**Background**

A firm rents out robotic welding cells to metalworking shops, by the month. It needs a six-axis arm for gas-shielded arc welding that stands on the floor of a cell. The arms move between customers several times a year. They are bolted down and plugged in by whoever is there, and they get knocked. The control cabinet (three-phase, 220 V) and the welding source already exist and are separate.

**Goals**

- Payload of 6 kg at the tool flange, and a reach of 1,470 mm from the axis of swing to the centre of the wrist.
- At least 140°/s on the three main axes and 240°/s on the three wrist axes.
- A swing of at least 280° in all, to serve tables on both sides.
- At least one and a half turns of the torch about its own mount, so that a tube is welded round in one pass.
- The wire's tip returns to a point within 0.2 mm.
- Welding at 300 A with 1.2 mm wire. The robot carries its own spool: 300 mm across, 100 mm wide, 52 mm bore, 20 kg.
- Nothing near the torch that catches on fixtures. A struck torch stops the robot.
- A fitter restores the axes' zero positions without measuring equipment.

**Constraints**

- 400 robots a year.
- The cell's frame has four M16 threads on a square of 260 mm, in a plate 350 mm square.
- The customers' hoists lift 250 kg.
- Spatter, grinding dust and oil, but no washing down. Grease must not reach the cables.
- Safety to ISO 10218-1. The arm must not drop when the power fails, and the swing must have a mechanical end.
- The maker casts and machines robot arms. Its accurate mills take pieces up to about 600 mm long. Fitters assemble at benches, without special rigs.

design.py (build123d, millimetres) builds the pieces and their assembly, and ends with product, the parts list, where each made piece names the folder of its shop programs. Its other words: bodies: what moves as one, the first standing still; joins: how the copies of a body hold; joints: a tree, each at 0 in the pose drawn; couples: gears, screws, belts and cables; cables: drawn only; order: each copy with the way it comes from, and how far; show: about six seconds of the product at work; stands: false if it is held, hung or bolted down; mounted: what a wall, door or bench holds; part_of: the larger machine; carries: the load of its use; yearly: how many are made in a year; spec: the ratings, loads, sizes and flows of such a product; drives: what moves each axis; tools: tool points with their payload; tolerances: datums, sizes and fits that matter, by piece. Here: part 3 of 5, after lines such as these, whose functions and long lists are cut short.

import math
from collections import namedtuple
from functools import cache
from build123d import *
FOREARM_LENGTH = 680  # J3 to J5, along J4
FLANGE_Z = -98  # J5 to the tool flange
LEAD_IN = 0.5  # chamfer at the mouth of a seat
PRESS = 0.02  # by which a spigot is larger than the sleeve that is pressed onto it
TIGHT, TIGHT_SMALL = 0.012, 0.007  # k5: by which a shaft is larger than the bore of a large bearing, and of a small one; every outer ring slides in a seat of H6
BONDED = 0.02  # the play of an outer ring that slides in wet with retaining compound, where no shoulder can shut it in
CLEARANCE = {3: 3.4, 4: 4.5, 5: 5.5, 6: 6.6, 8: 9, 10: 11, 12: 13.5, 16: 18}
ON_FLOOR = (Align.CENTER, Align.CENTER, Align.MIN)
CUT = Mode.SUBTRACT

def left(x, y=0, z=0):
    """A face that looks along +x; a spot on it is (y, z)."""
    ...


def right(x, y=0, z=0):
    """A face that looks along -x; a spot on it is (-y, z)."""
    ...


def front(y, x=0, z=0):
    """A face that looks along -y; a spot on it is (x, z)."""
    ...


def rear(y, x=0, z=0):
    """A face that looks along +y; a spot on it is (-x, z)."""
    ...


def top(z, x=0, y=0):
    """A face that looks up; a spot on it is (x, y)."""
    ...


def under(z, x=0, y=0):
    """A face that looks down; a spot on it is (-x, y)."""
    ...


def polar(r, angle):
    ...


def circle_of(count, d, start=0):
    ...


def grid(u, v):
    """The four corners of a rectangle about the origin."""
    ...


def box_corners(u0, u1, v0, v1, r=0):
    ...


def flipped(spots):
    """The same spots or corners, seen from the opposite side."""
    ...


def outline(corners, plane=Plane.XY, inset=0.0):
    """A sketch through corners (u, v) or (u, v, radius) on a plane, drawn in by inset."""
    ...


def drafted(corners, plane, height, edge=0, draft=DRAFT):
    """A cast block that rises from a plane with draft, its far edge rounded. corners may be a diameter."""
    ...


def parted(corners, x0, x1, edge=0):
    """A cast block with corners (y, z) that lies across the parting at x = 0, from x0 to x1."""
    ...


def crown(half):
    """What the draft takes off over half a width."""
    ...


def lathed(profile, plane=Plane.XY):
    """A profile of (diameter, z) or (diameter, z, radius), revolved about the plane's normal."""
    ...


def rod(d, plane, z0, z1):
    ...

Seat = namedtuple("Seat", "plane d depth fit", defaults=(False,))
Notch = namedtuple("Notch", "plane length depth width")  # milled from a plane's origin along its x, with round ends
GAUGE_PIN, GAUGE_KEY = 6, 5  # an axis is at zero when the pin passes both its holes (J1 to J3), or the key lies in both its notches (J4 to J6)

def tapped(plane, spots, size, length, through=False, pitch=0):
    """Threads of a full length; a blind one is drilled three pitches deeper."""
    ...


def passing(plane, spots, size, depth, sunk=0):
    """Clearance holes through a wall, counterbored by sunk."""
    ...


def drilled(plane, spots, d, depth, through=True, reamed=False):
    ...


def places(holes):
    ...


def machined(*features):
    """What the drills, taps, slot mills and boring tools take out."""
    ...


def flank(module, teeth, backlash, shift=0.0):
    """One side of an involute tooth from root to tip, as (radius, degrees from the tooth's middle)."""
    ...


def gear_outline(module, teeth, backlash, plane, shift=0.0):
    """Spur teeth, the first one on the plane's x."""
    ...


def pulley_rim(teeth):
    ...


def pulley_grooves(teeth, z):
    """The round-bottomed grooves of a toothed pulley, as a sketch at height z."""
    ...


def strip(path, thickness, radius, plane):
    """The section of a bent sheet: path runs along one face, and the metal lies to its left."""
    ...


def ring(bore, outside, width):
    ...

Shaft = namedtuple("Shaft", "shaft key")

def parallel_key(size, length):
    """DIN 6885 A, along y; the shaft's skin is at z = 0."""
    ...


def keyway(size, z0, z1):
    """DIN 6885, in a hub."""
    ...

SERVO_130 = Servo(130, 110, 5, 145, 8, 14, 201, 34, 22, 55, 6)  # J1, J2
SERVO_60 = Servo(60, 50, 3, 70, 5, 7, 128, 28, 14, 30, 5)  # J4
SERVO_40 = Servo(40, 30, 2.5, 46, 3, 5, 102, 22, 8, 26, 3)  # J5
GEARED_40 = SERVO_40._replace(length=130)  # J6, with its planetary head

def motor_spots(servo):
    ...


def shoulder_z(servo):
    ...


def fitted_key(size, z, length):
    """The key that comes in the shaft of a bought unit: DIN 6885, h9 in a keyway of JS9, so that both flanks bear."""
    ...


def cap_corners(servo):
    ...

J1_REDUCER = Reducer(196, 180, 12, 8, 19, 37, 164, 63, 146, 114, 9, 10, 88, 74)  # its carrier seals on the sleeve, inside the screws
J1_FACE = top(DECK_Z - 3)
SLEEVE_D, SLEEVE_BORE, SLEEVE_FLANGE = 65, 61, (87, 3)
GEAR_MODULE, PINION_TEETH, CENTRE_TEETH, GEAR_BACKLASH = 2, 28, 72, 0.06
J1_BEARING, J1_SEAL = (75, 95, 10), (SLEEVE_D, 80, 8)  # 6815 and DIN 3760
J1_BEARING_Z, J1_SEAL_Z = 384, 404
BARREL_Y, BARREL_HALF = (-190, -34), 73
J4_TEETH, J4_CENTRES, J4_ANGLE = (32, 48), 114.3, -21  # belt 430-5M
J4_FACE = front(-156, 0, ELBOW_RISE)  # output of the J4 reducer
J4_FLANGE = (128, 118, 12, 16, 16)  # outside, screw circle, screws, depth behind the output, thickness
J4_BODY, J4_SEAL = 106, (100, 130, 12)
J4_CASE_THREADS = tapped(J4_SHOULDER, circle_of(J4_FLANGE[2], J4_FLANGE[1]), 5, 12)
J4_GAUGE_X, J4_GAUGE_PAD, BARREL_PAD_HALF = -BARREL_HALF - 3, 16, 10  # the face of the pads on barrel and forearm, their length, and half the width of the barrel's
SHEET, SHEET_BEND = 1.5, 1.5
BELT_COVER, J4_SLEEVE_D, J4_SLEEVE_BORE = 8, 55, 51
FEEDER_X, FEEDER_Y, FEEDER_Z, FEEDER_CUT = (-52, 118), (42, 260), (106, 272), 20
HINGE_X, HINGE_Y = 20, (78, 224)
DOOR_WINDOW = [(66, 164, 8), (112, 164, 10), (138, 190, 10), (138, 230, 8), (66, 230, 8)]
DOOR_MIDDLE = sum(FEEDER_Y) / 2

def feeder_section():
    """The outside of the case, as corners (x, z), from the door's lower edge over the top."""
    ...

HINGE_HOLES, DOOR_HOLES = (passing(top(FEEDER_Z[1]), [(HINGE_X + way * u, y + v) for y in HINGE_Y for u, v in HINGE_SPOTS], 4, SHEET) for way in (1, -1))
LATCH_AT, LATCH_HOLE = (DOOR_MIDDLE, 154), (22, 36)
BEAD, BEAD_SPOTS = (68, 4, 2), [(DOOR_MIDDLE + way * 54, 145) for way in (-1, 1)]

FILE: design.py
def door_windows():
    return [DOOR_WINDOW, [(2 * DOOR_MIDDLE - y, *rest) for y, *rest in DOOR_WINDOW]]


def make_feeder_door():
    """It has no return flanges at its ends, and shuts on the frame's walls instead"""
    (y0, y1), x0 = FEEDER_Y, FEEDER_X[0]
    length, width, depth = BEAD
    path = [(HINGE_X - 1, FEEDER_Z[1]), *feeder_section()[2:0:-1], (x0, FEEDER_Z[0] + 4)]
    with BuildPart() as door:
        extrude(strip(path, SHEET, SHEET_BEND, front(y1)), y1 - y0)
        for window in door_windows():
            extrude(outline(window, left(x0)), SHEET, mode=CUT)
        extrude(outline(grid(*LATCH_HOLE), left(x0, *LATCH_AT)), SHEET, mode=CUT)
        for lift, mode in ((SHEET, Mode.ADD), (0, CUT)):
            with BuildSketch(left(x0 + lift)):
                with Locations(BEAD_SPOTS):
                    SlotOverall(length + 2 * depth, width + 2 * depth)
            extrude(amount=depth, taper=45, mode=mode)
        add(machined(DOOR_HOLES), mode=CUT)
    return door.part


# ================================================================ forearm: the origin is on J4, above J3
TIP_Y = -FOREARM_LENGTH
# The outline of the covers and of the prongs under them, as corners (y, z, radius).
SIDE = [(TIP_Y - 50, 52.5, 49), (-622, 47, 200), (-345, 68, 300), (-284, 65, 12), (-224, 35, 14), (-226, -12, 60), (-240, -66, 12), (-470, -35, 400), (TIP_Y - 50, -53.5, 49)]
RIM_X, TRAY_X, PAD_X, GAP_X, BOSS_X = 64, 54, 56, 47, 42.5  # rim, floor and pads of the trays; inner faces of the prongs and of their tips
SIDE_SPOTS = [(TIP_Y - 27.5, 37), (TIP_Y - 27.5, -37), (-523, 47), (-523, -31.5), (-372, 59), (-367, -42), (-234, 29), (-249, -55)]
SIDE_WEBS = [125, 235, 94, 274, 94, 262, 28, 310]  # the way from each screw to the rim
ROOT_Y = BARREL_Y[0] - 2
ROOT_ROOM = [(-262, -52, 8), (-262, 47, 6), (-286, 60.5, 8), (-345, 63, 100), (-455, 54.5), (-455, 90), (TIP_Y - 80, 90), (TIP_Y - 80, -90), (-305, -90), (-305, -50)]
SPIGOT_WALL, SPIGOT_CHAMFER, J4_OUTPUT = 16, 1.5, (8, 74, 6)  # screws: count, circle, size
J4_SLEEVE_FLANGE = (63, 3)
WEAR_SLEEVE = (J4_SEAL[0] - 0.6, J4_SEAL[0], 16)  # hard track of the seal's lip
SPIGOT_D = WEAR_SLEEVE[0] + PRESS
WRIST_TEETH = (18, 24)  # motor and driven pulleys
WRIST_MOTOR_Z = 35
J5_CENTRES, J6_CENTRES = 335, 382.5  # belts 775-5M and 870-5M
J5_MOTOR_Y, J6_MOTOR_Y = (TIP_Y + math.sqrt(c**2 - WRIST_MOTOR_Z**2) for c in (J5_CENTRES, J6_CENTRES))
J5_MOTOR_FACE, J6_MOTOR_FACE = left(-PAD_X, J5_MOTOR_Y, WRIST_MOTOR_Z), right(PAD_X, J6_MOTOR_Y, WRIST_MOTOR_Z)
MOTOR_WINDOW = box_corners(-22, 22, -21, 21, 3)  # about a motor's axis
MOTOR_WINDOWS = [left(GAP_X - 1, J6_MOTOR_Y, WRIST_MOTOR_Z), *[right(1 - GAP_X, y, WRIST_MOTOR_Z) for y in (J5_MOTOR_Y, J6_MOTOR_Y)]]  # the J6 motor passes both prongs
MOTOR_PAD = box_corners(J5_MOTOR_Y - 24, J6_MOTOR_Y + 24, -20, WRIST_MOTOR_Z - 25, 6)
PLATE_SPOTS = [(-12, -30), (12, -30), (0, -45)]  # from a motor's axis
J5_FLANGE = (80, 73, 8, 7)  # outside, screw circle, screws, thickness
J5_BODY, SUPPORT_BEARING, SUPPORT_SEAL = 66, (50, 65, 7), (50, 65, 6)  # 6810 and DIN 3760
RIGHT_TIP, LEFT_TIP = right(-PAD_X, TIP_Y), left(PAD_X, TIP_Y)
ROOT_FACE = rear(J4_FACE.origin.Y)

J5_SEAT = Seat(RIGHT_TIP, J5_BODY, PAD_X - BOSS_X, True)
J5_CASE_THREADS = tapped(RIGHT_TIP, circle_of(J5_FLANGE[2], J5_FLANGE[1]), 3, 8)
SUPPORT_SEAT = Seat(LEFT_TIP, SUPPORT_BEARING[1] + BONDED, PAD_X - BOSS_X, True)  # straight through, so that it is bored in line with the J5 seat
TIP_THREAD = tapped(LEFT_TIP, [(-J5_FLANGE[1] / 2, 0)], 4, PAD_X - BOSS_X, through=True)
ROOT_NOTCH = Notch(right(J4_GAUGE_X, ROOT_Y + 3), 12, 2.5, GAUGE_KEY)
PRONG_NOTCH = Notch(right(-PAD_X, TIP_Y - 54.5), 5, PAD_X - GAP_X + 0.5, GAUGE_KEY)
LEFT_THREADS, RIGHT_THREADS = tapped(left(RIM_X), SIDE_SPOTS, 4, 9), tapped(right(-RIM_X), flipped(SIDE_SPOTS), 4, 9)
J5_PLATE_THREADS = tapped(right(-PAD_X, J5_MOTOR_Y, WRIST_MOTOR_Z), PLATE_SPOTS, 4, PAD_X - GAP_X, through=True)
J6_PLATE_THREADS = tapped(left(PAD_X, J6_MOTOR_Y, WRIST_MOTOR_Z), PLATE_SPOTS, 4, PAD_X - GAP_X, through=True)
TOOLING_SPOTS = [(-590, 24), (-590, -24), (-400, 36), (-284, -38)]  # in both prongs; screws shut them afterwards
TOOLING_HOLES = [tapped(face, spots, 6, TRAY_X - GAP_X, through=True) for face, spots in ((left(TRAY_X), TOOLING_SPOTS), (right(-TRAY_X), flipped(TOOLING_SPOTS)))]
J4_OUTPUT_HOLES = passing(front(ROOT_FACE.origin.Y - SPIGOT_WALL), circle_of(*J4_OUTPUT[:2]), J4_OUTPUT[2], SPIGOT_WALL)
TIP_FACINGS, ROOT_FACING = [Seat(face.offset(2), J5_FLANGE[0] + 1, 2) for face in (RIGHT_TIP, LEFT_TIP)], Seat(J4_OUTPUT_HOLES.plane.offset(2), 87, 2)
J4_OUTPUT_SEAT = Seat(ROOT_FACE.offset(2), 92, 2, True)
J4_SLEEVE_SEAT, ROOT_BORE = Seat(ROOT_FACE, *J4_SLEEVE_FLANGE), Seat(ROOT_FACE, J4_SLEEVE_BORE + 1, SPIGOT_WALL + 3)


def both_sides(shape):
    return [shape, shape.mirror(Plane.YZ)]


def screw_bosses(d, face, height):
    """The bosses of the cover's screws, each with a web to the rim; face(y, z) is the plane that they rise from."""
    corners = [(-d / 2, -d / 2, d / 2 - 0.5), (16, -d / 2), (16, d / 2), (-d / 2, d / 2, d / 2 - 0.5)]
    return [drafted(corners, Plane(face(*spot).origin, x_dir=(0, *polar(1, way)), z_dir=face(*spot).z_dir), height) for spot, way in zip(SIDE_SPOTS, SIDE_WEBS)]


def tray():
    """The pocket in a prong's outer side, in which the belt runs."""
    with BuildPart() as pocket:
        loft([outline(SIDE, left(TRAY_X), 5.5), outline(SIDE, left(RIM_X + 4), 4.5)], ruled=True)
        add(screw_bosses(10.5, lambda y, z: left(TRAY_X, y, z), 15), mode=CUT)
        add([drafted(96, left(TRAY_X, TIP_Y), PAD_X + 2 - TRAY_X), drafted(MOTOR_PAD, left(TRAY_X), PAD_X - TRAY_X)], mode=CUT)
    return pocket.part


@cache
def forearm_block():
    """The outside, before the gap between the prongs is cored out."""
    with BuildPart() as block:
        loft([outline(SIDE, left(x), -1 - crown(RIM_X - abs(x))) for x in (-RIM_X, 0, RIM_X)], ruled=True)
        add(lathed([(0, 2), (SPIGOT_D - 2 * SPIGOT_CHAMFER, 2), (SPIGOT_D, 2 - SPIGOT_CHAMFER), (SPIGOT_D, ROOT_Y - ROOT_FACE.origin.Y), (2 * BARREL_HALF, ROOT_Y - ROOT_FACE.origin.Y),
                    (2 * BARREL_HALF, -50, 8), (126, -66, 20), (112, -118), (0, -118)], ROOT_FACE))
        add(drafted(box_corners(0.5, J4_GAUGE_PAD, -10, 10, 3), right(J4_GAUGE_X + 10, ROOT_Y), 10))  # pads of the gauge notches
        add(drafted(box_corners(40, 57.5, -9.5, 9.5, 3), right(0, TIP_Y), PAD_X))
    return block.part


@cache
def forearm_room():
    with BuildPart() as room:
        add(parted(ROOT_ROOM, -GAP_X, GAP_X))
        add([drafted(84, face, GAP_X - BOSS_X + 1) for face in (right(GAP_X + 1, TIP_Y), left(-GAP_X - 1, TIP_Y))], mode=CUT)
        add(lathed([(0, -SPIGOT_WALL - 2), (ROOT_FACING.d, -SPIGOT_WALL - 2), (ROOT_FACING.d, -50), (92, -66), (92, -125), (0, -125)], ROOT_FACE))
    return room.part


def make_forearm():
    with BuildPart() as forearm:
        add(forearm_block())
        add(both_sides(tray()), mode=CUT)
        add(forearm_room(), mode=CUT)
        for face in MOTOR_WINDOWS:
            extrude(outline(MOTOR_WINDOW, face), RIM_X - GAP_X + 1, mode=CUT)
        add(machined(*TIP_FACINGS, ROOT_FACING), mode=CUT)
        add(machined(J5_SEAT, SUPPORT_SEAT, J4_OUTPUT_SEAT, J4_SLEEVE_SEAT, ROOT_BORE, ROOT_NOTCH, PRONG_NOTCH), mode=CUT)
        add(machined(J5_CASE_THREADS, LEFT_THREADS, RIGHT_THREADS, J5_PLATE_THREADS, J6_PLATE_THREADS, J4_OUTPUT_HOLES, TIP_THREAD, *TOOLING_HOLES), mode=CUT)
    return forearm.part


# ---------------------------------------------------------------- side covers
COVER_HEIGHT, COVER_RISE, COVER_WALL = 27, 0.7, 4.5  # height at J5, and the degrees by which it rises to the rear

COVER_ROWS = [(0, 0), (0.42, 0.5), (0.79, 4.3), (0.93, 14), (1, 28)]  # share of the height, inset
COVER_SEAT_X = 72  # where the screw heads bear
CREASE = [(TIP_Y - 30, 0), (-440, 17, 110), (-322, -62), (-322, -80), (TIP_Y - 30, -80)]
COVER_GROOVES = [((-384, 38), (-308, -34)), ((-350, 32), (-281, -34)), ((-316, 24), (-258, -32))]
COVER_HOLES = passing(left(RIM_X + 40), SIDE_SPOTS, 4, 40, sunk=RIM_X + 40 - COVER_SEAT_X)
COVER_NOTCHES = [Plane((COVER_SEAT_X, *spot), x_dir=(0, *polar(1, way)), z_dir=(1, 0, 0)) for spot, way in zip(SIDE_SPOTS[:2], SIDE_WEBS)]  # the front seats are open to the rim


def cover_level(share, height=COVER_HEIGHT):
    """The plane at a share of the cover's height."""
    along = Vector(*polar(1, 90 - COVER_RISE * share))
    return Plane(Vector(RIM_X + share * height, TIP_Y) - along * TIP_Y, x_dir=along, z_dir=(along.Y, -along.X, 0))


@cache
def cover_skin():
    crest = cover_level(1)
    scoop = Plane(Location(crest) * Pos(0, 0, -1.2) * Rot(2, 0, 0))
    with BuildPart() as skin:
        for rows in (COVER_ROWS[:2], COVER_ROWS[1:4], COVER_ROWS[3:]):  # skirt, shoulder and crown
            loft([outline(SIDE, cover_level(share), inset) for share, inset in rows])
        loft([outline(CREASE, scoop), outline(CREASE, scoop.offset(5), -9)], ruled=True, mode=CUT)
        for start, end in COVER_GROOVES:
            a, b = (crest.from_local_coords((*p, 4.2)) for p in (start, end))
            add(lathed([(0, -6), (12, -6, 5.9), (12, (b - a).length + 6, 5.9), (0, (b - a).length + 6)], Plane(a, z_dir=b - a)), mode=CUT)
    return skin.part


@cache
def cover_room():
    with BuildPart() as room:
        rows = [(-0.3, 0), (0.45, 0.8), (0.72, 3.2), (0.88, 9), (1, 22)]
        loft([outline(SIDE, cover_level(share, COVER_HEIGHT - COVER_WALL - 1.5), inset + COVER_WALL) for share, inset in rows], ruled=True)
        add(screw_bosses(13.5, lambda y, z: right(RIM_X + 36, y, z), 50), mode=CUT)
    return room.part


@cache
def make_left_cover():
    with BuildPart() as cover:
        add(cover_skin())
        add(cover_room(), mode=CUT)
        add(machined(COVER_HOLES), mode=CUT)
        for seat in COVER_NOTCHES:
            extrude(outline(box_corners(0, 12, -COVER_HOLES.sunk_d / 2, COVER_HOLES.sunk_d / 2), seat), COVER_HEIGHT, mode=CUT)
    return cover.part


def make_right_cover():
    with BuildPart() as cover:
        add(make_left_cover())
        mirror(about=Plane.YZ, mode=Mode.REPLACE)
    return cover.part


# ================================================================ wrist: J5 runs along x, J6 along z
CHEEK_X, SLOT_X, SLOT_Z = 41, (-20, 17), -38
BOX_HALF, BOX_Y, BOX_Z = 44, (-47, 45), (-82, -47)
RIGHT_CHEEK = [(-41, -60), (-41, 41, 40), (41, 41, 40), (41, -60)]
LEFT_CHEEK = [(-27, -50), (-16, -22, 10), (-16, 0), (16, 0), (16, -22, 10), (27, -50)]
LEFT_BOSS_D, RECESS_D, RECESS_X = 50, 68, -30
# The J6 gear is of steel that is sold tempered to 30 HRC, and its teeth are cut last, on the ground seats: they run true within 0.015, bear 600 MPa at the rated torque and may bear 760.
# Its pinion is hardened, and is then held by the teeth while its shaft is ground: within 0.03. The eccentric ring sets the pair to a mean backlash of 0.036, which leaves 0.02
# at the tightest spot; shims set the bought mitre pair to 0.02. That is 6 minutes of arc at the flange, or 0.08 each way at the wire's tip.
J6_MODULE, J6_TEETH, J6_SHIFT, J6_BACKLASH = 0.8, (15, 65), 0.3, 0.018  # the last is each gear's share
PINION_X = J6_MODULE * sum(J6_TEETH) / 2
J6_GEAR_Z = (-57, -48)
J6_BEARING, J6_SEAL, PINION_BEARING, CROSS_BEARING = (60, 76, 8), (62, 70, 4), (6, 13, 5), (8, 22, 7)
MITRE_MODULE, MITRE_TEETH, MITRE_BACK, MITRE_BACKLASH = 1.25, 20, 19.5, 0.01  # the mitre gears and their mounting distance
MITRE_SHIM = (6, 8, 0.5)  # chosen from 0.3 to 0.7 in steps of 0.01
ECCENTRIC_D, ECCENTRIC_THROW, ECCENTRIC_LIP = 80, 0.1, (71, 6)  # a turn of 30 degrees either way moves the J6 gear 0.05 to or from its pinion
# Seat, eccentric ring and bearing are measured, and the shim is chosen from 0.3 to 0.8 in steps of 0.02, so that the outer ring stands J6_NIP proud of the housing whatever its width.
# The end plate then presses it with about 10 kN, and holds the eccentric against 38 N m.
J6_SHIM, J6_NIP = (ECCENTRIC_LIP[0] + 0.5, ECCENTRIC_D - 0.5, 0.5), 0.04
COLLAR_D, X_RING, X_GROOVE = 44, 1.78, (1.55, 2.2)  # the tool flange's upper end; the cord of the X-ring that seals it, and the depth and width of its groove
J5_OUTPUT = [polar(28.5, a) for a in range(-30, 211, 30)]
J5_SPIGOT = 46
TRUNNION_SPOTS = circle_of(4, 43.5, 45)
END_SPOTS = [polar(43.5, a + k * 15) for a in (45, 135, 225, 315) for k in (-1, 0, 1)]
CORNER_SPOTS = [(-36.5, 37), (36.5, 37)]
WRIST_END = under(BOX_Z[0])
CHEEK_FACE = left(CHEEK_X)
PINION_TOP = -MITRE_BACK - MITRE_SHIM[2]
J6_GAUGE = Rot(0, 0, 105) * Pos(43.5, 0)  # where the notches of end plate and torch adapter lie

J6_BEARING_SEAT = Seat(under(BOX_Z[0], 0, ECCENTRIC_THROW), ECCENTRIC_D, J6_BEARING[2] + ECCENTRIC_LIP[1] + J6_SHIM[2] - J6_NIP, True)
J6_GEAR_ROOM = Seat(WRIST_END, 58, BOX_Z[1] - BOX_Z[0])
J6_NUT_ROOM = Seat(WRIST_END, ECCENTRIC_LIP[0], J6_BEARING[2] + 10)
PINION_ROOM = Seat(under(BOX_Z[0], PINION_X), 15, BOX_Z[1] - BOX_Z[0])
PINION_SEAT = Seat(under(BOX_Z[1], PINION_X), PINION_BEARING[1], PINION_TOP - BOX_Z[1], True)
PINION_THROAT = Seat(under(PINION_TOP, PINION_X), 11.5, 8)
CABLE_BORE = Seat(WRIST_END, COLLAR_D + 0.4, SLOT_Z - BOX_Z[0] + 2)
X_RING_GROOVE = Seat(under(BOX_Z[1] + 2), COLLAR_D + 2 * X_GROOVE[0], X_GROOVE[1])
BEVEL_ROOM = Seat(CHEEK_FACE, 37, 23, True)
CHEEK_NOTCH = Notch(right(-CHEEK_X, -43.5), 5, 8.5, GAUGE_KEY)
TRUNNION_THREADS = tapped(CHEEK_FACE, TRUNNION_SPOTS, 3, 8)
J5_SPIGOT_SEAT = Seat(right(-CHEEK_X), J5_SPIGOT, CHEEK_X + RECESS_X, True)
J5_OUTPUT_HOLES = passing(left(RECESS_X), J5_OUTPUT, 3, CHEEK_X + RECESS_X, sunk=1)
SPACER_THREAD = tapped(front(-17.5, PINION_X, -32), [(0, 0)], 4, 11.5, through=True)
SPACER_FACING = Seat(SPACER_THREAD.plane.offset(4), 6, 4)  # the drill starts square on the cheek's slope
ECCENTRIC_THREAD = tapped(rear(BOX_Y[1]), [(0, BOX_Z[0] + J6_BEARING[2] + ECCENTRIC_LIP[1] / 2)], 4, 5.5, through=True)  # its set screw bears on the lip, beside the bearing
# Grease ports at the rear, for a nipple M6: one inlet over the spur mesh, the outlet across the room, and one inlet for the mitre gears, whose old grease leaves through the pinion's open bearings
WRIST_PORTS, MITRE_PORT = tapped(rear(BOX_Y[1] - 1.5), [(-24, -54), (24, -60)], 6, 8), tapped(rear(LEFT_BOSS_D / 2 - 1.5), [(-27, 0)], 6, 6, through=True)
WRIST_WAYS = drilled(WRIST_PORTS.plane, WRIST_PORTS.spots, 4, 31)
WRIST_FACINGS = [Seat(Plane(place).offset(2), 13, 2) for holes in (WRIST_PORTS, MITRE_PORT) for place in places(holes)]
END_THREADS, CORNER_THREADS = tapped(WRIST_END, END_SPOTS, 3, 8), tapped(WRIST_END, CORNER_SPOTS, 5, 11)


def box_outline():
    side = [(25, BOX_Y[0] + crown(25), 12), (BOX_HALF, -27, 12), (BOX_HALF, BOX_Y[1] - crown(BOX_HALF), 8)]
    return [(0, BOX_Y[0]), *side, (0, BOX_Y[1]), *flipped(side)[::-1]]


def box_plan(z, inset=0):
    return outline(box_outline(), top(z), inset)


@cache
def wrist_skin():
    with BuildPart() as skin:
        loft([box_plan(BOX_Z[0]), box_plan(BOX_Z[1]), box_plan(SLOT_Z, 5)], ruled=True)
        right_cheek = drafted(RIGHT_CHEEK, right(SLOT_X[0]), CHEEK_X + SLOT_X[0]) & Solid.extrude(outline([(-CHEEK_X - 1, -34), (-34, -42), (0, -42), (0, 45), (-CHEEK_X - 1, 45)], top(-56)), (0, 0, 100))
        add(right_cheek)
        add(drafted(LEFT_CHEEK, left(SLOT_X[1]), CHEEK_X - SLOT_X[1]))
        add(lathed([(0, 0), (LEFT_BOSS_D, 0), (LEFT_BOSS_D, -BEVEL_ROOM.depth - 3.5, 3), (0, -BEVEL_ROOM.depth - 3.5)], CHEEK_FACE))
        add(drafted(box_corners(30, 45.5, -8, 8, 2), right(8 - CHEEK_X), 7.5))  # pad of the gauge notch
    return skin.part


def wrist_recess():
    """Room for the heads of the screws in the right cheek."""
    return Solid.extrude(outline([(-RECESS_D / 2, SLOT_Z + 1, 5), (-RECESS_D / 2, 45), (45, 45), (45, SLOT_Z + 1)], left(RECESS_X)), (15, 0, 0))


def make_wrist_housing():
    with BuildPart() as housing:
        add(wrist_skin())
        add(wrist_recess(), mode=CUT)
        add(machined(J6_BEARING_SEAT, J6_GEAR_ROOM, J6_NUT_ROOM, X_RING_GROOVE, CABLE_BORE, BEVEL_ROOM, J5_SPIGOT_SEAT), mode=CUT)
        add(machined(PINION_ROOM, PINION_SEAT, PINION_THROAT, CHEEK_NOTCH), mode=CUT)
        add(machined(TRUNNION_THREADS, J5_OUTPUT_HOLES, END_THREADS, CORNER_THREADS, SPACER_FACING, SPACER_THREAD), mode=CUT)
        add(machined(ECCENTRIC_THREAD, *WRIST_FACINGS, WRIST_PORTS, MITRE_PORT, WRIST_WAYS), mode=CUT)
    return housing.part


END_PLATE = 7
END_PLATE_FACE = under(BOX_Z[0] - END_PLATE)
END_HOLES, CORNER_HOLES = passing(END_PLATE_FACE, END_SPOTS, 3, END_PLATE), passing(END_PLATE_FACE, CORNER_SPOTS, 5, END_PLATE)
J6_SEAL_SEAT, END_BORE = Seat(END_PLATE_FACE, J6_SEAL[1], J6_SEAL[2], True), Seat(END_PLATE_FACE, 67, END_PLATE)
END_NOTCH = Notch(Plane(Pos(0, 0, BOX_Z[0] - END_PLATE) * J6_GAUGE * Rot(180, 0, 0)), 7, END_PLATE + 0.5, GAUGE_KEY)


def make_end_plate():
    """Clamps the J6 bearing and carries its oil seal; it goes on with flange sealant."""
    with BuildPart() as plate:
        extrude(box_plan(BOX_Z[0]), -END_PLATE)
        add(machined(J6_SEAL_SEAT, END_BORE, END_HOLES, CORNER_HOLES, END_NOTCH), mode=CUT)
    return plate.part


# ---------------------------------------------------------------- torch
TOOL_SPIGOT, TOOL_BORE, TOOL_SPOTS, TOOL_DOWEL = 62, 44, circle_of(8, 56, 22.5), (0, 28)  # tool flange: spigot 62 h7, eight M4 on 56, dowel 4 H7
BUSH_BORE = 38
ADAPTER_Z, ADAPTER_D = (FLANGE_Z - 10, FLANGE_Z + 5), 88
SENSOR_SCREWS, SENSOR_CIRCLE = 8, 77
SENSOR_SPOTS = circle_of(SENSOR_SCREWS, SENSOR_CIRCLE)
M4_WASHER, M4_NUT, NUT_SUNK = (4.3, 9, 0.8), (4, 7, 3.2), 8  # ISO 7089 and ISO 4032
ADAPTER_PROFILE = [(BUSH_BORE, ADAPTER_Z[0]), (ADAPTER_D - 1, ADAPTER_Z[0]), (ADAPTER_D, ADAPTER_Z[0] + 0.5), (ADAPTER_D, ADAPTER_Z[1] - 0.5), (ADAPTER_D - 1, ADAPTER_Z[1]),
                   (TOOL_SPIGOT + 1, ADAPTER_Z[1]), (TOOL_SPIGOT, ADAPTER_Z[1] - 0.5), (TOOL_SPIGOT, FLANGE_Z), (BUSH_BORE, FLANGE_Z)]
ADAPTER_FACE = under(ADAPTER_Z[0])
ADAPTER_HOLES = passing(ADAPTER_FACE, TOOL_SPOTS, 4, FLANGE_Z - ADAPTER_Z[0], sunk=5)._replace(sunk_d=M4_WASHER[1] + 0.5)
SENSOR_HOLES = passing(ADAPTER_FACE, SENSOR_SPOTS, 4, ADAPTER_Z[1] - ADAPTER_Z[0] - NUT_SUNK)
NUT_SEATS = [Rot(0, 0, 360 * k / SENSOR_SCREWS) * Pos(0, SENSOR_CIRCLE / 2, ADAPTER_Z[1] - NUT_SUNK) for k in range(SENSOR_SCREWS)]
NUT_POCKETS = [Notch(Plane(seat * Pos(-2, 0, NUT_SUNK)), 4, NUT_SUNK, M4_NUT[1] + 0.2) for seat in NUT_SEATS]  # their sides keep the nuts from turning
ADAPTER_NOTCH = Notch(Plane(Pos(0, 0, ADAPTER_Z[1]) * J6_GAUGE), 5, 6, GAUGE_KEY)
ADAPTER_DOWEL = drilled(top(FLANGE_Z), [TOOL_DOWEL], 4, 6, through=False, reamed=True)
SENSOR_FLANGE, TORCH_CABLE_D = 13, 22
SWIVEL_D, SWIVEL_COLLAR, SWIVEL_Z = 28, 34, (-146, -140, -118)  # its foot, the floor of its socket, and its mouth
NECK_D, NECK_Z, NECK_KNEE, NECK_ANGLE, NECK_RADIUS = 19, -250, -383, 35, 40
NOZZLE = Plane((0, 0, NECK_KNEE), x_dir=(1, 0, 0), z_dir=(0, *polar(1, NECK_ANGLE - 90)))  # z runs from the knee to the arc
NECK_END, NOZZLE_FROM, NOZZLE_END = 74, 90, 157
BOOT_LUG = box_corners(-8, 8, -169, -150, 2)  # the raised lug across the boot's band


def make_torch_adapter():
    """Insulates the torch from the flange; the heads of its screws lie 2 short of the sensor. It has no threads: washers and nuts press square to its plies."""
    with BuildPart() as adapter:
        add(lathed(ADAPTER_PROFILE))
        add(machined(ADAPTER_HOLES, SENSOR_HOLES, ADAPTER_DOWEL, ADAPTER_NOTCH, *NUT_POCKETS), mode=CUT)
    return adapter.part


def make_shock_sensor():
    z, (foot, floor, _), bore, room = ADAPTER_Z[0], SWIVEL_Z, SWIVEL_D + 0.1, SWIVEL_COLLAR + 0.1
    with BuildPart() as sensor:
        add(lathed([(bore, z), (86, z), (86, z - SENSOR_FLANGE), (84, z - SENSOR_FLANGE), (84, -133), (82, -133), (82, -142), (78, -142), (78, -176), (52, -188), (38, -226), (36, -226), (36, NECK_Z + 4),
                    (NECK_D + 0.1, NECK_Z + 4), (NECK_D + 0.1, -220), (4, -220), (4, foot - 0.05), (room, foot - 0.05), (room, floor + 0.05), (bore, floor + 0.05)]))
        add(machined(passing(under(-190), SENSOR_SPOTS, 4, 190 + z, sunk=190 + z - SENSOR_FLANGE)._replace(sunk_d=9)), mode=CUT)
    return sensor.part


def make_torch_swivel():
    """The sensor's rotary inlet. It stays with the torch cable while J6 turns, and passes wire, gas, current and, by two slip rings, the switch's pair"""
    foot, floor, mouth = SWIVEL_Z
    with BuildPart() as swivel:
        add(lathed([(4, foot), (SWIVEL_COLLAR, foot), (SWIVEL_COLLAR, floor), (SWIVEL_D, floor), (SWIVEL_D, mouth), (TORCH_CABLE_D, mouth), (TORCH_CABLE_D, floor), (4, floor)]))
    return swivel.part


def make_torch_boot():
    with BuildPart() as boot:
        add(lathed([(78, -142), (82, -142), (82, -152), (86, -152), (86, -161), (87.5, -161.5), (87.5, -169), (85, -170), (85, -184, 9), (60, -192), (66, -196), (60, -199), (59, -216), (44, -230),
                    (36.4, -230), (38.4, -224), (53, -210), (53, -189), (78, -177)]))
        extrude(outline(BOOT_LUG, right(-41)), 4.5)
    return boot.part


def make_neck_nut():
    with BuildPart() as nut:
        add(lathed([(36, -231), (43, -231), (44, -260), (32, -262), (29, -268), (NECK_D + 0.3, -268), (NECK_D + 0.3, NECK_Z - 2), (36, NECK_Z - 2)]))
        with Locations(top(-264)), PolarLocations(25, 6):
            Cylinder(5, 20, align=ON_FLOOR, mode=CUT)
    return nut.part


def make_torch_neck():
    """A sleeved copper tube with the wire's liner in it."""
    reach = NECK_RADIUS * math.tan(math.radians(NECK_ANGLE / 2))
    knee = Vector(0, 0, NECK_KNEE + reach)
    with BuildPart() as neck:
        with BuildLine() as path:
            Line((0, 0, -220), knee)
            TangentArc(knee, NOZZLE.from_local_coords((0, 0, reach)), tangent=(0, 0, -1))
            Line(NOZZLE.from_local_coords((0, 0, reach)), NOZZLE.from_local_coords((0, 0, NECK_END)))
        with BuildSketch(top(-220)):
            Circle(NECK_D / 2)
            Circle(2, mode=CUT)
        sweep(path=path.line)
        add(lathed([(6, NECK_Z + 4), (30, NECK_Z + 4), (30, NECK_Z - 2), (6, NECK_Z - 2)]))
        add(lathed([(4, NECK_END), (12, NECK_END), (12, NECK_END + 12), (4, NECK_END + 12)], NOZZLE))
    return neck.part


def make_gas_diffuser():
    """Holds the tip and the nozzle; the gas leaves it by four holes."""
    with BuildPart() as diffuser:
        add(lathed([(12, NECK_END), (20, NECK_END), (20, NOZZLE_FROM), (16, NOZZLE_FROM), (16, 104), (11, 104), (11, 128), (6, 128), (6, 118), (4, 118), (4, NECK_END + 13), (12, NECK_END + 13)]))
        add([rod(2, face, -7, 7) for face in (left(0, 0, 112), front(0, 0, 112))], mode=CUT)
    return diffuser.part


def make_contact_tip():
    with BuildPart() as tip:
        add(lathed([(1.4, 120), (6, 120), (6, 128), (8, 128), (8, 148), (4.5, NOZZLE_END - 3), (1.4, NOZZLE_END - 3)]))
    return tip.part


def make_gas_nozzle():
    with BuildPart() as nozzle:
        add(lathed([(16, NOZZLE_FROM), (20, NOZZLE_FROM), (20, 110), (19, 110), (19, 112), (21, 112), (21, NOZZLE_END - 6), (19, NOZZLE_END), (16, NOZZLE_END), (17, 148), (17, 104), (16, 104)]))
    return nozzle.part


# ================================================================ J1 gears
CENTRE_Z, CENTRE_FACE = 356, 18
CENTRE_TIP, PINION_TIP = (GEAR_MODULE * (teeth + 2) for teeth in (CENTRE_TEETH, PINION_TEETH))
CENTRE_SPOTS, CENTRE_BORE, CENTRE_SPIGOT = circle_of(6, 100), SLEEVE_D + 4, 78
CENTRE_TOP, CENTRE_SEAT, CENTRE_SHOULDER = J1_BEARING_Z + J1_BEARING[2] - CENTRE_Z, J1_BEARING[0] + TIGHT, J1_BEARING[0] + 5
CENTRE_PROFILE = [(CENTRE_SPIGOT + 1, 0), (CENTRE_TIP, 0), (CENTRE_TIP, CENTRE_FACE), (CENTRE_SHOULDER, CENTRE_FACE), (CENTRE_SHOULDER, J1_BEARING_Z - CENTRE_Z), (CENTRE_SEAT, J1_BEARING_Z - CENTRE_Z), (CENTRE_SEAT, CENTRE_TOP - 0.5),
                  (CENTRE_SEAT - 1, CENTRE_TOP), (CENTRE_BORE, CENTRE_TOP), (CENTRE_BORE, 4), (CENTRE_SPIGOT, 4), (CENTRE_SPIGOT, 0.5)]
CENTRE_HOLES = passing(top(CENTRE_FACE), CENTRE_SPOTS, 6, CENTRE_FACE, sunk=6.5)
J1_INPUT_THREADS = tapped(top(CENTRE_Z), CENTRE_SPOTS, 6, 10, through=True)
PINION_Z = (-SERVO_130.shaft_l - 0.5, -31.5, shoulder_z(SERVO_130))  # end, top of the teeth and shoulder, from the motor's flange
PINION_PROFILE = [(SERVO_130.shaft, PINION_Z[0]), (PINION_TIP, PINION_Z[0]), (PINION_TIP, PINION_Z[1]), (38, PINION_Z[1]), (38, PINION_Z[2] - 1), (36, PINION_Z[2]),
                  (SERVO_130.shaft + 1, PINION_Z[2]), (SERVO_130.shaft, PINION_Z[2] - 0.5)]


def cut_teeth(module, teeth, backlash, z0, z1, shift=0.0):
    """The gaps that the hob takes out."""
    with BuildPart() as gaps:
        add(rod(module * (teeth + 6), top(0), z0, z1))
        extrude(gear_outline(module, teeth, backlash, top(z0), shift), z1 - z0, mode=CUT)
    return gaps.part


def make_centre_gear():
    with BuildPart() as gear:
        add(lathed(CENTRE_PROFILE))
        add(cut_teeth(GEAR_MODULE, CENTRE_TEETH, GEAR_BACKLASH, 0, CENTRE_FACE), mode=CUT)
        add(machined(CENTRE_HOLES), mode=CUT)
    return gear.part


def make_j1_pinion():
    with BuildPart() as pinion:
        add(lathed(PINION_PROFILE))
        add(cut_teeth(GEAR_MODULE, PINION_TEETH, GEAR_BACKLASH, *PINION_Z[:2]), mode=CUT)
        add(keyway(SERVO_130, PINION_Z[0], PINION_Z[2]), mode=CUT)
    return pinion.part


def make_j1_input():
    """The hollow sun gear of the J1 reducer; its teeth aren't drawn."""
    foot, d = J1_FACE.origin.Z + 30.05, J1_REDUCER.bore - 0.06
    with BuildPart() as gear:
        add(lathed([(CENTRE_BORE, foot), (d, foot), (d, CENTRE_Z - 10), (114, CENTRE_Z - 10), (114, CENTRE_Z), (CENTRE_SPIGOT - 0.02, CENTRE_Z), (CENTRE_SPIGOT - 0.02, CENTRE_Z + 3), (CENTRE_BORE, CENTRE_Z + 3)]))
        add(machined(J1_INPUT_THREADS), mode=CUT)
    return gear.part


# ================================================================ J4 drive; z runs forward from the reducer's output
J4_HOLLOW, J4_INPUT_D, J4_INPUT_Z = 57, 72, -90
J4_OUTPUT_THREADS = tapped(top(0), J4_OUTPUT_HOLES.spots, J4_OUTPUT[2], 12)
J4_PULLEY_SPOTS = circle_of(6, 64.5)
J4_INPUT_THREADS = tapped(under(J4_INPUT_Z), J4_PULLEY_SPOTS, 3, 8)
J4_CASE_HOLES = passing(top(-J4_FLANGE[3]), J4_CASE_THREADS.spots, 5, J4_FLANGE[4])
J4_SLEEVE_LENGTH = 135
J4_SLEEVE_RING, J4_SLEEVE_GLAND, J4_SLEEVE_PLAY = 57, 1.55, 0.2  # the O-ring that presses its flange on the reducer's output; how far the ring's rebate and the mouth stand off the floor of the forearm's seat
J4_SLEEVE_PROFILE = [(J4_SLEEVE_BORE + 2, J4_SLEEVE_PLAY), (J4_SLEEVE_RING, J4_SLEEVE_PLAY), (J4_SLEEVE_RING, J4_SLEEVE_GLAND), (J4_SLEEVE_FLANGE[0] - 0.7, J4_SLEEVE_GLAND),
                     (J4_SLEEVE_FLANGE[0] - 0.1, J4_SLEEVE_GLAND + 0.3), (J4_SLEEVE_FLANGE[0] - 0.1, J4_SLEEVE_FLANGE[1]), (J4_SLEEVE_D, J4_SLEEVE_FLANGE[1]), (J4_SLEEVE_D, J4_SLEEVE_LENGTH - 2),
                     (J4_SLEEVE_D - 1.2, J4_SLEEVE_LENGTH), (J4_SLEEVE_BORE + 1, J4_SLEEVE_LENGTH), (J4_SLEEVE_BORE, J4_SLEEVE_LENGTH - 0.5), (J4_SLEEVE_BORE, J4_SLEEVE_PLAY + 1)]


def make_j4_case():
    """Circular spline and outer ring of the crossed-roller bearing."""
    outside, _, _, behind, thick = J4_FLANGE
    with BuildPart() as case:
        add(lathed([(92.06, -4), (104, -4), (104, -behind), (outside, -behind), (outside, -behind - thick), (J4_BODY - 0.02, -behind - thick), (J4_BODY - 0.02, -59), (J4_BODY - 2, -60),
                    (J4_INPUT_D + 0.06, -60), (J4_INPUT_D + 0.06, -52.05), (80, -52.05), (80, -46), (86.06, -46), (86.06, -26.05), (98, -26.05), (98, -13.95), (92.06, -13.95)]))
        add(machined(J4_CASE_HOLES), mode=CUT)
    return case.part


def make_j4_output():
    """Flexspline and inner ring."""
    with BuildPart() as output:
        add(lathed([(J4_HOLLOW, 0), (91.98, 0), (91.98, -14), (97.94, -14), (97.94, -26), (86, -26), (86, -45), (84, -45), (84, -20), (J4_HOLLOW, -20)]))
        add(machined(J4_OUTPUT_THREADS), mode=CUT)
    return output.part


def make_j4_input():
    """Hollow wave generator."""
    with BuildPart() as shaft:
        add(lathed([(J4_HOLLOW, -20.05), (J4_INPUT_D, -20.05), (J4_INPUT_D, -34), (83.94, -34), (83.94, -44), (79.9, -44), (79.9, -52), (J4_INPUT_D - 0.02, -52), (J4_INPUT_D - 0.02, J4_INPUT_Z), (J4_HOLLOW, J4_INPUT_Z)]))
        add(machined(J4_INPUT_THREADS), mode=CUT)
    return shaft.part


def make_j4_sleeve():
    """Turns with the forearm, and keeps the cables off the fast wave generator."""
    with BuildPart() as sleeve:
        add(lathed(J4_SLEEVE_PROFILE))
    return sleeve.part


# ================================================================ pulleys; z runs from the hub to the teeth
Pulley = namedtuple("Pulley", "teeth bore hub flange_z length")
TOOTH_WIDTH = 11
J4_MOTOR_PULLEY = Pulley(J4_TEETH[0], SERVO_60.shaft, 26, 14, 26)
J4_PULLEY = Pulley(J4_TEETH[1], 58, 82, 10.5, 22.5)
PULLEY_SHAFT, WRIST_KEY = Shaft(8, 2), 8  # the length of the keys, which fit tight (P9) in shaft and hub
MOTOR_PULLEY = Pulley(WRIST_TEETH[0], SERVO_40.shaft, 18, 11, 23)
WRIST_PULLEY = Pulley(WRIST_TEETH[1], PULLEY_SHAFT.shaft, 42, 0, 12)
PULLEY_X = 71  # where the wrist's pulleys begin
PULLEY_SET_SCREW = tapped(right(-18, 0, 6.5), [(0, 0)], 3, 14.5, through=True)  # in the groove opposite the key; it only keeps the pulley from sliding
J4_PULLEY_HOLES = passing(top(J4_PULLEY.length), J4_PULLEY_SPOTS, 3, J4_PULLEY.length - 2)
PULLEY_FLANGE = (CLEARANCE[3], 33, 2)
PULLEY_WASHER = (CLEARANCE[5], 55, 2)


def pulley_profile(pulley):
    rim, flange_z, length = round(pulley_rim(pulley.teeth), 2), pulley.flange_z, pulley.length
    flange = max(round(rim + 5), pulley.hub)
    hub = [(pulley.hub - 1, 0), (pulley.hub, 0.5), (pulley.hub, flange_z), (flange, flange_z)] if flange > pulley.hub else [(flange - 1, 0), (flange, 0.5)]
    mouth = [(pulley.bore, 2), (J4_INPUT_D, 2), (J4_INPUT_D, 0.5), (J4_INPUT_D + 1, 0)] if pulley is J4_PULLEY else [(pulley.bore, 0.4), (pulley.bore + 0.8, 0)]
    return [*hub, (flange, length - TOOTH_WIDTH), (rim, length - TOOTH_WIDTH), (rim, length), (pulley.bore, length), *mouth]


def toothed_pulley(pulley, *cuts):
    with BuildPart() as wheel:
        add(lathed(pulley_profile(pulley)))
        extrude(pulley_grooves(pulley.teeth, pulley.length - TOOTH_WIDTH), TOOTH_WIDTH, mode=CUT)
        add(list(cuts), mode=CUT)
    return wheel.part


def make_j4_motor_pulley():
    return toothed_pulley(J4_MOTOR_PULLEY, keyway(SERVO_60, 0, J4_MOTOR_PULLEY.length))


def make_j4_pulley():
    return toothed_pulley(J4_PULLEY, *machined(J4_PULLEY_HOLES))


def make_motor_pulley():
    return toothed_pulley(MOTOR_PULLEY, keyway(SERVO_40, 0, MOTOR_PULLEY.length))


def make_wrist_pulley():
    return toothed_pulley(WRIST_PULLEY, keyway(PULLEY_SHAFT, 0, WRIST_PULLEY.length), *machined(PULLEY_SET_SCREW))


def make_pulley_flange():
    """Draws a wrist motor's pulley onto its shaft, and keeps the belt on."""
    return ring(*PULLEY_FLANGE)


def make_pulley_washer():
    """Draws the pulley onto the motor's shaft, and is its second flange."""
    return ring(*PULLEY_WASHER)


# ================================================================ J5 drive; z runs outward from the wrist's cheek
MOTOR_PLATE = 4
MOTOR_PLATE_THREADS = tapped(top(MOTOR_PLATE), motor_spots(SERVO_40), 3, MOTOR_PLATE, through=True)
J5_SHOULDER = PAD_X - CHEEK_X
J5_OUTPUT_THREADS = tapped(under(0), J5_OUTPUT, 3, 9, through=True)
J5_CASE_HOLES = passing(top(J5_SHOULDER + J5_FLANGE[3]), J5_CASE_THREADS.spots, 3, J5_FLANGE[3])
SHAFT_END = PULLEY_X + WRIST_PULLEY.length - CHEEK_X


def make_motor_plate():
    """Slides on its slots to tension the belt."""
    with BuildPart() as plate:
        extrude(outline(box_corners(-21, 21, -52, 20.5, 3)), MOTOR_PLATE)
        with BuildSketch():
            Circle(SERVO_40.pilot / 2 + 0.15)
            with Locations(PLATE_SPOTS):
                SlotOverall(9, CLEARANCE[4])
        extrude(amount=MOTOR_PLATE, mode=CUT)
        add(machined(MOTOR_PLATE_THREADS), mode=CUT)
    return plate.part


GASKET = 3  # the plate presses it to 2
GASKET_HALF, GASKET_OTHER = SERVO_40.frame / 2, J5_MOTOR_Y - J6_MOTOR_Y
GASKET_EDGE = box_corners(GASKET_OTHER - GASKET_HALF - 3.5, GASKET_HALF + 3.5, -GASKET_HALF - 4.5, GASKET_HALF + 2.5, 7)
GASKET_WINDOWS = [box_corners(-GASKET_HALF, GASKET_HALF, -GASKET_HALF, GASKET_HALF, SERVO_40.frame / 12), [(u + GASKET_OTHER, *rest) for u, *rest in cap_corners(GEARED_40)]]


def make_motor_gasket():
    """Foam on a tray's floor. It hugs one motor's flange and the other's cap, follows as they slide, and so shuts the belt's room."""
    with BuildPart() as gasket:
        with BuildSketch():
            add(outline(GASKET_EDGE))
            add([outline(window) for window in GASKET_WINDOWS], mode=CUT)
        extrude(amount=GASKET)
    return gasket.part


def make_j5_case():
    face = J5_SHOULDER + J5_FLANGE[3]
    with BuildPart() as case:
        add(lathed([(54.06, 9.05), (J5_BODY - 1, 9.05), (J5_BODY - 0.02, 9.6), (J5_BODY - 0.02, J5_SHOULDER), (J5_FLANGE[0], J5_SHOULDER), (J5_FLANGE[0], face), (30, face), (30, face + 1.5),
                    (8.06, face + 1.5), (8.06, 19.05), (58, 19.05), (58, 11.95), (54.06, 11.95)]))
        add(machined(J5_CASE_HOLES), mode=CUT)
    return case.part


def make_j5_output():
    with BuildPart() as output:
        add(lathed([(0, -9), (J5_SPIGOT - 1, -9), (J5_SPIGOT - 0.02, -8.5), (J5_SPIGOT - 0.02, 0), (64, 0), (64, 9), (54, 9), (54, 12), (57.94, 12), (57.94, 19), (42.06, 19), (42.06, 11.95), (0, 11.95)]))
        add(machined(J5_OUTPUT_THREADS), mode=CUT)
    return output.part


def make_j5_input():
    with BuildPart() as shaft:
        add(lathed([(0, 12), (42, 12), (42, 19), (PULLEY_SHAFT.shaft, 19), (PULLEY_SHAFT.shaft, SHAFT_END), (0, SHAFT_END)]))
        add(fitted_key(PULLEY_SHAFT, SHAFT_END - WRIST_KEY - 4, WRIST_KEY))
    return shaft.part


# ================================================================ J6 drive
GEAR_BACK = PINION_X - PINION_TOP - CHEEK_X  # from the cheek to the cross shaft's collar
CROSS_COLLAR, CROSS_SPACER = (11, 1), (8.1, 12, 3)
CROSS_Z = [GEAR_BACK + CROSS_COLLAR[1] + k * (CROSS_BEARING[2] + CROSS_SPACER[2]) for k in (0, 1)]  # where its bearings begin
TRUNNION_END, CROSS_SEAT, TRUNNION_D = CROSS_Z[1] + CROSS_BEARING[2], CROSS_BEARING[1], SUPPORT_BEARING[0] + TIGHT
TRUNNION_PROFILE = [(34, -2), (BEVEL_ROOM.d - 0.6, -2), (BEVEL_ROOM.d - 0.02, -1.7), (BEVEL_ROOM.d - 0.02, 0), (TRUNNION_D - 1.2, 0), (TRUNNION_D, 1.5), (TRUNNION_D, PAD_X - CHEEK_X), (54.5, PAD_X - CHEEK_X),
                    (54.5, TRUNNION_END), (CROSS_SEAT + 0.6, TRUNNION_END), (CROSS_SEAT, TRUNNION_END - 0.3), (CROSS_SEAT, CROSS_Z[1]), (19, CROSS_Z[1]), (19, CROSS_Z[1] - CROSS_SPACER[2]),
                    (CROSS_SEAT, CROSS_Z[1] - CROSS_SPACER[2]), (CROSS_SEAT, 6.5), (CROSS_SEAT + 2, 5.5), (34, 5.5)]
TRUNNION_HOLES = passing(top(TRUNNION_END), TRUNNION_SPOTS, 3, TRUNNION_END, sunk=6)
MITRE_BORE, MITRE_HUB, MITRE_SEAT = 6, 11, 10
MITRE_SHAFT = Shaft(MITRE_BORE, 2)
MITRE_SET_SCREW = tapped(right(-MITRE_HUB / 2, 0, MITRE_BACK - 3), [(0, 0)], 3, 3, through=True)
CROSS_D, PINION_D = CROSS_BEARING[0] + TIGHT_SMALL, PINION_BEARING[0] + TIGHT_SMALL
MITRE_D, PULLEY_D = MITRE_BORE - 0.01, PULLEY_SHAFT.shaft - 0.01  # the hubs slide on
CROSS_PROFILE = [(0, GEAR_BACK - MITRE_SEAT), (MITRE_D - 0.6, GEAR_BACK - MITRE_SEAT), (MITRE_D, GEAR_BACK - MITRE_SEAT + 0.3), (MITRE_D, GEAR_BACK), (CROSS_COLLAR[0], GEAR_BACK), (CROSS_COLLAR[0], CROSS_Z[0]),
                 (CROSS_D, CROSS_Z[0]), (CROSS_D, TRUNNION_END + 0.5), (PULLEY_D, TRUNNION_END + 0.5), (PULLEY_D, SHAFT_END - 0.4), (PULLEY_D - 0.8, SHAFT_END), (0, SHAFT_END)]
PULLEY_SPACER = (*CROSS_SPACER[:2], PULLEY_X - CHEEK_X - TRUNNION_END)
Keyseat = namedtuple("Keyseat", "plane size length")
CROSS_KEYSEATS = [Keyseat(left(MITRE_BORE / 2, 0, GEAR_BACK - MITRE_SEAT / 2), MITRE_SHAFT, WRIST_KEY), Keyseat(left(PULLEY_SHAFT.shaft / 2, 0, SHAFT_END - 8), PULLEY_SHAFT, WRIST_KEY)]
PINION_KEYSEAT = Keyseat(right(-MITRE_BORE / 2, 0, PINION_TOP + MITRE_SEAT / 2), MITRE_SHAFT, WRIST_KEY)
J6_PINION_TIP, J6_GEAR_TIP = (J6_MODULE * (teeth + 2 + 2 * shift) for teeth, shift in zip(J6_TEETH, (J6_SHIFT, -J6_SHIFT)))

J6_PINION_PROFILE = [(0, J6_GEAR_Z[0]), (J6_PINION_TIP, J6_GEAR_Z[0]), (J6_PINION_TIP, J6_GEAR_Z[1]), (8, J6_GEAR_Z[1]), (8, BOX_Z[1]), (PINION_D, BOX_Z[1]), (PINION_D, PINION_TOP),
                     (MITRE_D, PINION_TOP), (MITRE_D, PINION_TOP + MITRE_SEAT - 0.3), (MITRE_D - 0.6, PINION_TOP + MITRE_SEAT), (0, PINION_TOP + MITRE_SEAT)]
BEARING_SPACER = (10.8, PINION_BEARING[1] - 0.04, PINION_TOP - BOX_Z[1] - 2 * PINION_BEARING[2])
J6_BEARING_TOP, FLANGE_SEAT, FLANGE_SHOULDER = BOX_Z[0] + J6_BEARING[2], J6_BEARING[0] + TIGHT, (65, BOX_Z[0] - 2.5)  # the shoulder covers the inner ring's face
NUT_THREAD, NUT_PITCH, NUT_D, NUT_HEIGHT = 58, 1, 69, 7  # M58x1, which the bearing passes
FLANGE_RELIEF, RELIEF_Z = NUT_THREAD - 1.6 * NUT_PITCH, (J6_BEARING_TOP - 0.5, J6_BEARING_TOP + 1.5)  # the seat ends short of the ring, so that the nut clamps the narrowest bearing
FLANGE_NECK, FLANGE_SPIGOT = (49, J6_BEARING_TOP + NUT_HEIGHT + 0.5), TOOL_SPIGOT - 0.02
COLLAR_TRACK, COLLAR_TOP, COLLAR_BORE = COLLAR_D - 0.01, SLOT_Z - 2, 41
FLANGE_PROFILE = [(TOOL_BORE + 1, FLANGE_Z), (TOOL_SPIGOT - 1, FLANGE_Z), (FLANGE_SPIGOT, FLANGE_Z + 0.5), (FLANGE_SPIGOT, FLANGE_SHOULDER[1]), FLANGE_SHOULDER, (FLANGE_SHOULDER[0], BOX_Z[0]),
                  (FLANGE_SEAT, BOX_Z[0]), (FLANGE_SEAT, RELIEF_Z[0] - 0.5), (FLANGE_SEAT - 1, RELIEF_Z[0]), (FLANGE_RELIEF, RELIEF_Z[0]), (FLANGE_RELIEF, RELIEF_Z[1]),
                  (NUT_THREAD, RELIEF_Z[1]), (NUT_THREAD, FLANGE_NECK[1] - 0.8), (FLANGE_RELIEF, FLANGE_NECK[1]), FLANGE_NECK, (FLANGE_NECK[0], J6_GEAR_Z[0]), (J6_GEAR_TIP, J6_GEAR_Z[0]), (J6_GEAR_TIP, J6_GEAR_Z[1]),
                  (COLLAR_TRACK, J6_GEAR_Z[1]), (COLLAR_TRACK, COLLAR_TOP - 1.5), (COLLAR_D - 1, COLLAR_TOP), (COLLAR_BORE, COLLAR_TOP), (COLLAR_BORE, J6_BEARING_TOP), (TOOL_BORE, J6_BEARING_TOP), (TOOL_BORE, FLANGE_Z + 0.5)]
NUT_PROFILE = [(NUT_THREAD + 1, 0), (FLANGE_SHOULDER[0], 0), (NUT_D, 1), (NUT_D, NUT_HEIGHT - 0.5), (NUT_D - 1, NUT_HEIGHT), (NUT_THREAD + 1, NUT_HEIGHT), (NUT_THREAD, NUT_HEIGHT - 0.5), (NUT_THREAD, 0.5)]
NUT_NOTCHES = [Notch(Plane(Rot(0, 0, 90 * k) * Pos(NUT_D / 2 + 0.7, 0, NUT_HEIGHT)), 4, NUT_HEIGHT - 3, 5) for k in range(4)]  # for the socket spanner
BUSH_PROFILE = [(BUSH_BORE, FLANGE_Z), (TOOL_BORE - 0.1, FLANGE_Z), (TOOL_BORE - 0.1, J6_BEARING_TOP - 0.2), (COLLAR_BORE - 0.1, J6_BEARING_TOP - 0.2), (COLLAR_BORE - 0.1, SLOT_Z - 1.5), (COLLAR_BORE - 0.7, SLOT_Z - 1),
                (BUSH_BORE + 1.5, SLOT_Z - 1), (BUSH_BORE, SLOT_Z - 4)]
TOOL_THREADS, TOOL_DOWEL_HOLE = tapped(under(FLANGE_Z), TOOL_SPOTS, 4, 9), drilled(under(FLANGE_Z), [TOOL_DOWEL], 4, 8, through=False, reamed=True)
ECCENTRIC_Z = (BOX_Z[0] + 0.4, J6_BEARING_TOP + ECCENTRIC_LIP[1])  # it stands back from the face of the narrowest bearing
ECCENTRIC_PROFILE = [(ECCENTRIC_LIP[0], ECCENTRIC_Z[0]), (ECCENTRIC_D - 0.01, ECCENTRIC_Z[0]), (ECCENTRIC_D - 0.01, ECCENTRIC_Z[1] - LEAD_IN), (ECCENTRIC_D - 1, ECCENTRIC_Z[1]), (ECCENTRIC_LIP[0], ECCENTRIC_Z[1])]
ECCENTRIC_BORE = Seat(under(ECCENTRIC_Z[0], 0, -ECCENTRIC_THROW), J6_BEARING[1], J6_BEARING_TOP - ECCENTRIC_Z[0], True)
ECCENTRIC_NOTCHES = [Notch(Plane(Location(under(ECCENTRIC_Z[0])) * Rot(0, 0, turn) * Pos(ECCENTRIC_D / 2 - 5, 0)), 8, 1.5, 3) for turn in (0, 180)]  # for the spanner


def make_trunnion():
    """Carries the wrist in the left prong, and the cross shaft inside it."""
    with BuildPart() as trunnion:
        add(lathed(TRUNNION_PROFILE))
        add(machined(TRUNNION_HOLES), mode=CUT)
    return trunnion.part


def key_in(seat):
    return parallel_key(seat.size, seat.length).moved(Location(seat.plane))


def make_cross_shaft():
    with BuildPart() as shaft:
        add(lathed(CROSS_PROFILE))
        add([key_in(seat) for seat in CROSS_KEYSEATS], mode=CUT)
    return shaft.part


def make_mitre_gear():
    """Its cone's apex is the origin."""
    pitch_r, slant = MITRE_MODULE * MITRE_TEETH / 2, math.sqrt(2)
    side = [polar(r, a) for r, a in flank(MITRE_MODULE, MITRE_TEETH * slant, MITRE_BACKLASH)]
    side = [(u - pitch_r * slant, v) for u, v in [(side[0][0] - 0.3, side[1][1]), *side[1:]]]
    heel = Plane((pitch_r, 0, pitch_r), x_dir=(1, 0, -1), z_dir=(1, 0, 1))
    toe = 0.7
    sections = [outline([(u * f, way * v * f) for way in (1, -1) for u, v in side[::way]], heel.offset((f - 1) * pitch_r * slant)) for f in (1, toe)]
    root = heel.from_local_coords((-1.25 * MITRE_MODULE, 0, -0.02))
    with BuildPart() as gear:
        tooth = loft(sections, ruled=True, mode=Mode.PRIVATE)
        add(lathed([(MITRE_BORE, root.Z * toe + 0.05), (2 * root.X * toe + 0.1, root.Z * toe + 0.05), (2 * root.X, root.Z), (MITRE_HUB, root.Z + 1), (MITRE_HUB, MITRE_BACK), (MITRE_BORE, MITRE_BACK)]))
        with PolarLocations(0, MITRE_TEETH, 180 / MITRE_TEETH):
            add(tooth)
        add([keyway(MITRE_SHAFT, 0, MITRE_BACK), *machined(MITRE_SET_SCREW)], mode=CUT)
    return gear.part


def make_j6_pinion():
    with BuildPart() as pinion:
        add(lathed(J6_PINION_PROFILE))
        add(cut_teeth(J6_MODULE, J6_TEETH[0], J6_BACKLASH, *J6_GEAR_Z, J6_SHIFT), mode=CUT)
        add(key_in(PINION_KEYSEAT), mode=CUT)
    return pinion.part


def make_bearing_nut():
    """Tightened to 60 N m, it clamps the inner ring of the J6 bearing on the flange's shoulder with 5 kN; the joint opens at a tilt of 80 N m."""
    with BuildPart() as nut:
        add(lathed(NUT_PROFILE))
        add(machined(*NUT_NOTCHES), mode=CUT)
    return nut.part


def make_bearing_shim():
    return ring(*J6_SHIM)


def make_x_ring():
    """Size 031 of AS568; its four lobes lie about z = 0."""
    with BuildPart() as seal:
        with BuildSketch(Plane.XZ), Locations(((COLLAR_D + X_RING) / 2, 0)):
            RectangleRounded(X_RING, X_RING, 0.2 * X_RING)
            with PolarLocations(0.65 * X_RING, 4):
                Circle(0.25 * X_RING, mode=CUT)
        revolve(axis=Axis.Z)
    return seal.part


def make_eccentric_ring():
    """Holds the J6 bearing, and is turned to set the backlash of the spur pair; a set screw locks it, and the end plate then clamps it."""
    with BuildPart() as eccentric:
        add(lathed(ECCENTRIC_PROFILE))
        add(machined(ECCENTRIC_BORE, *ECCENTRIC_NOTCHES), mode=CUT)
    return eccentric.part


def make_bearing_spacer():
    return ring(*BEARING_SPACER)


def make_cable_bush():
    """Lines the tool flange, so that the torch cable doesn't chafe on steel; the adapter shuts it in."""
    with BuildPart() as bush:
        add(lathed(BUSH_PROFILE))
    return bush.part


def make_tool_flange():
    """The hollow output of J6, with its gear."""
    with BuildPart() as flange:
        add(lathed(FLANGE_PROFILE))
        add(cut_teeth(J6_MODULE, J6_TEETH[1], J6_BACKLASH, *J6_GEAR_Z, -J6_SHIFT), mode=CUT)
        add(machined(TOOL_THREADS, TOOL_DOWEL_HOLE), mode=CUT)
    return flange.part


# ================================================================ where the drives and fittings sit
def on(frame, plane, spot=(0, 0)):
    return frame * Location(plane) * Pos(*spot)


def facing(place):
    """The way in which a place's z points."""
    return [round(v, 6) for v in Plane(place).z_dir]


FLIP, CENTRE_TURN = Rot(180, 0, 0), Rot(0, 0, 180 / CENTRE_TEETH)
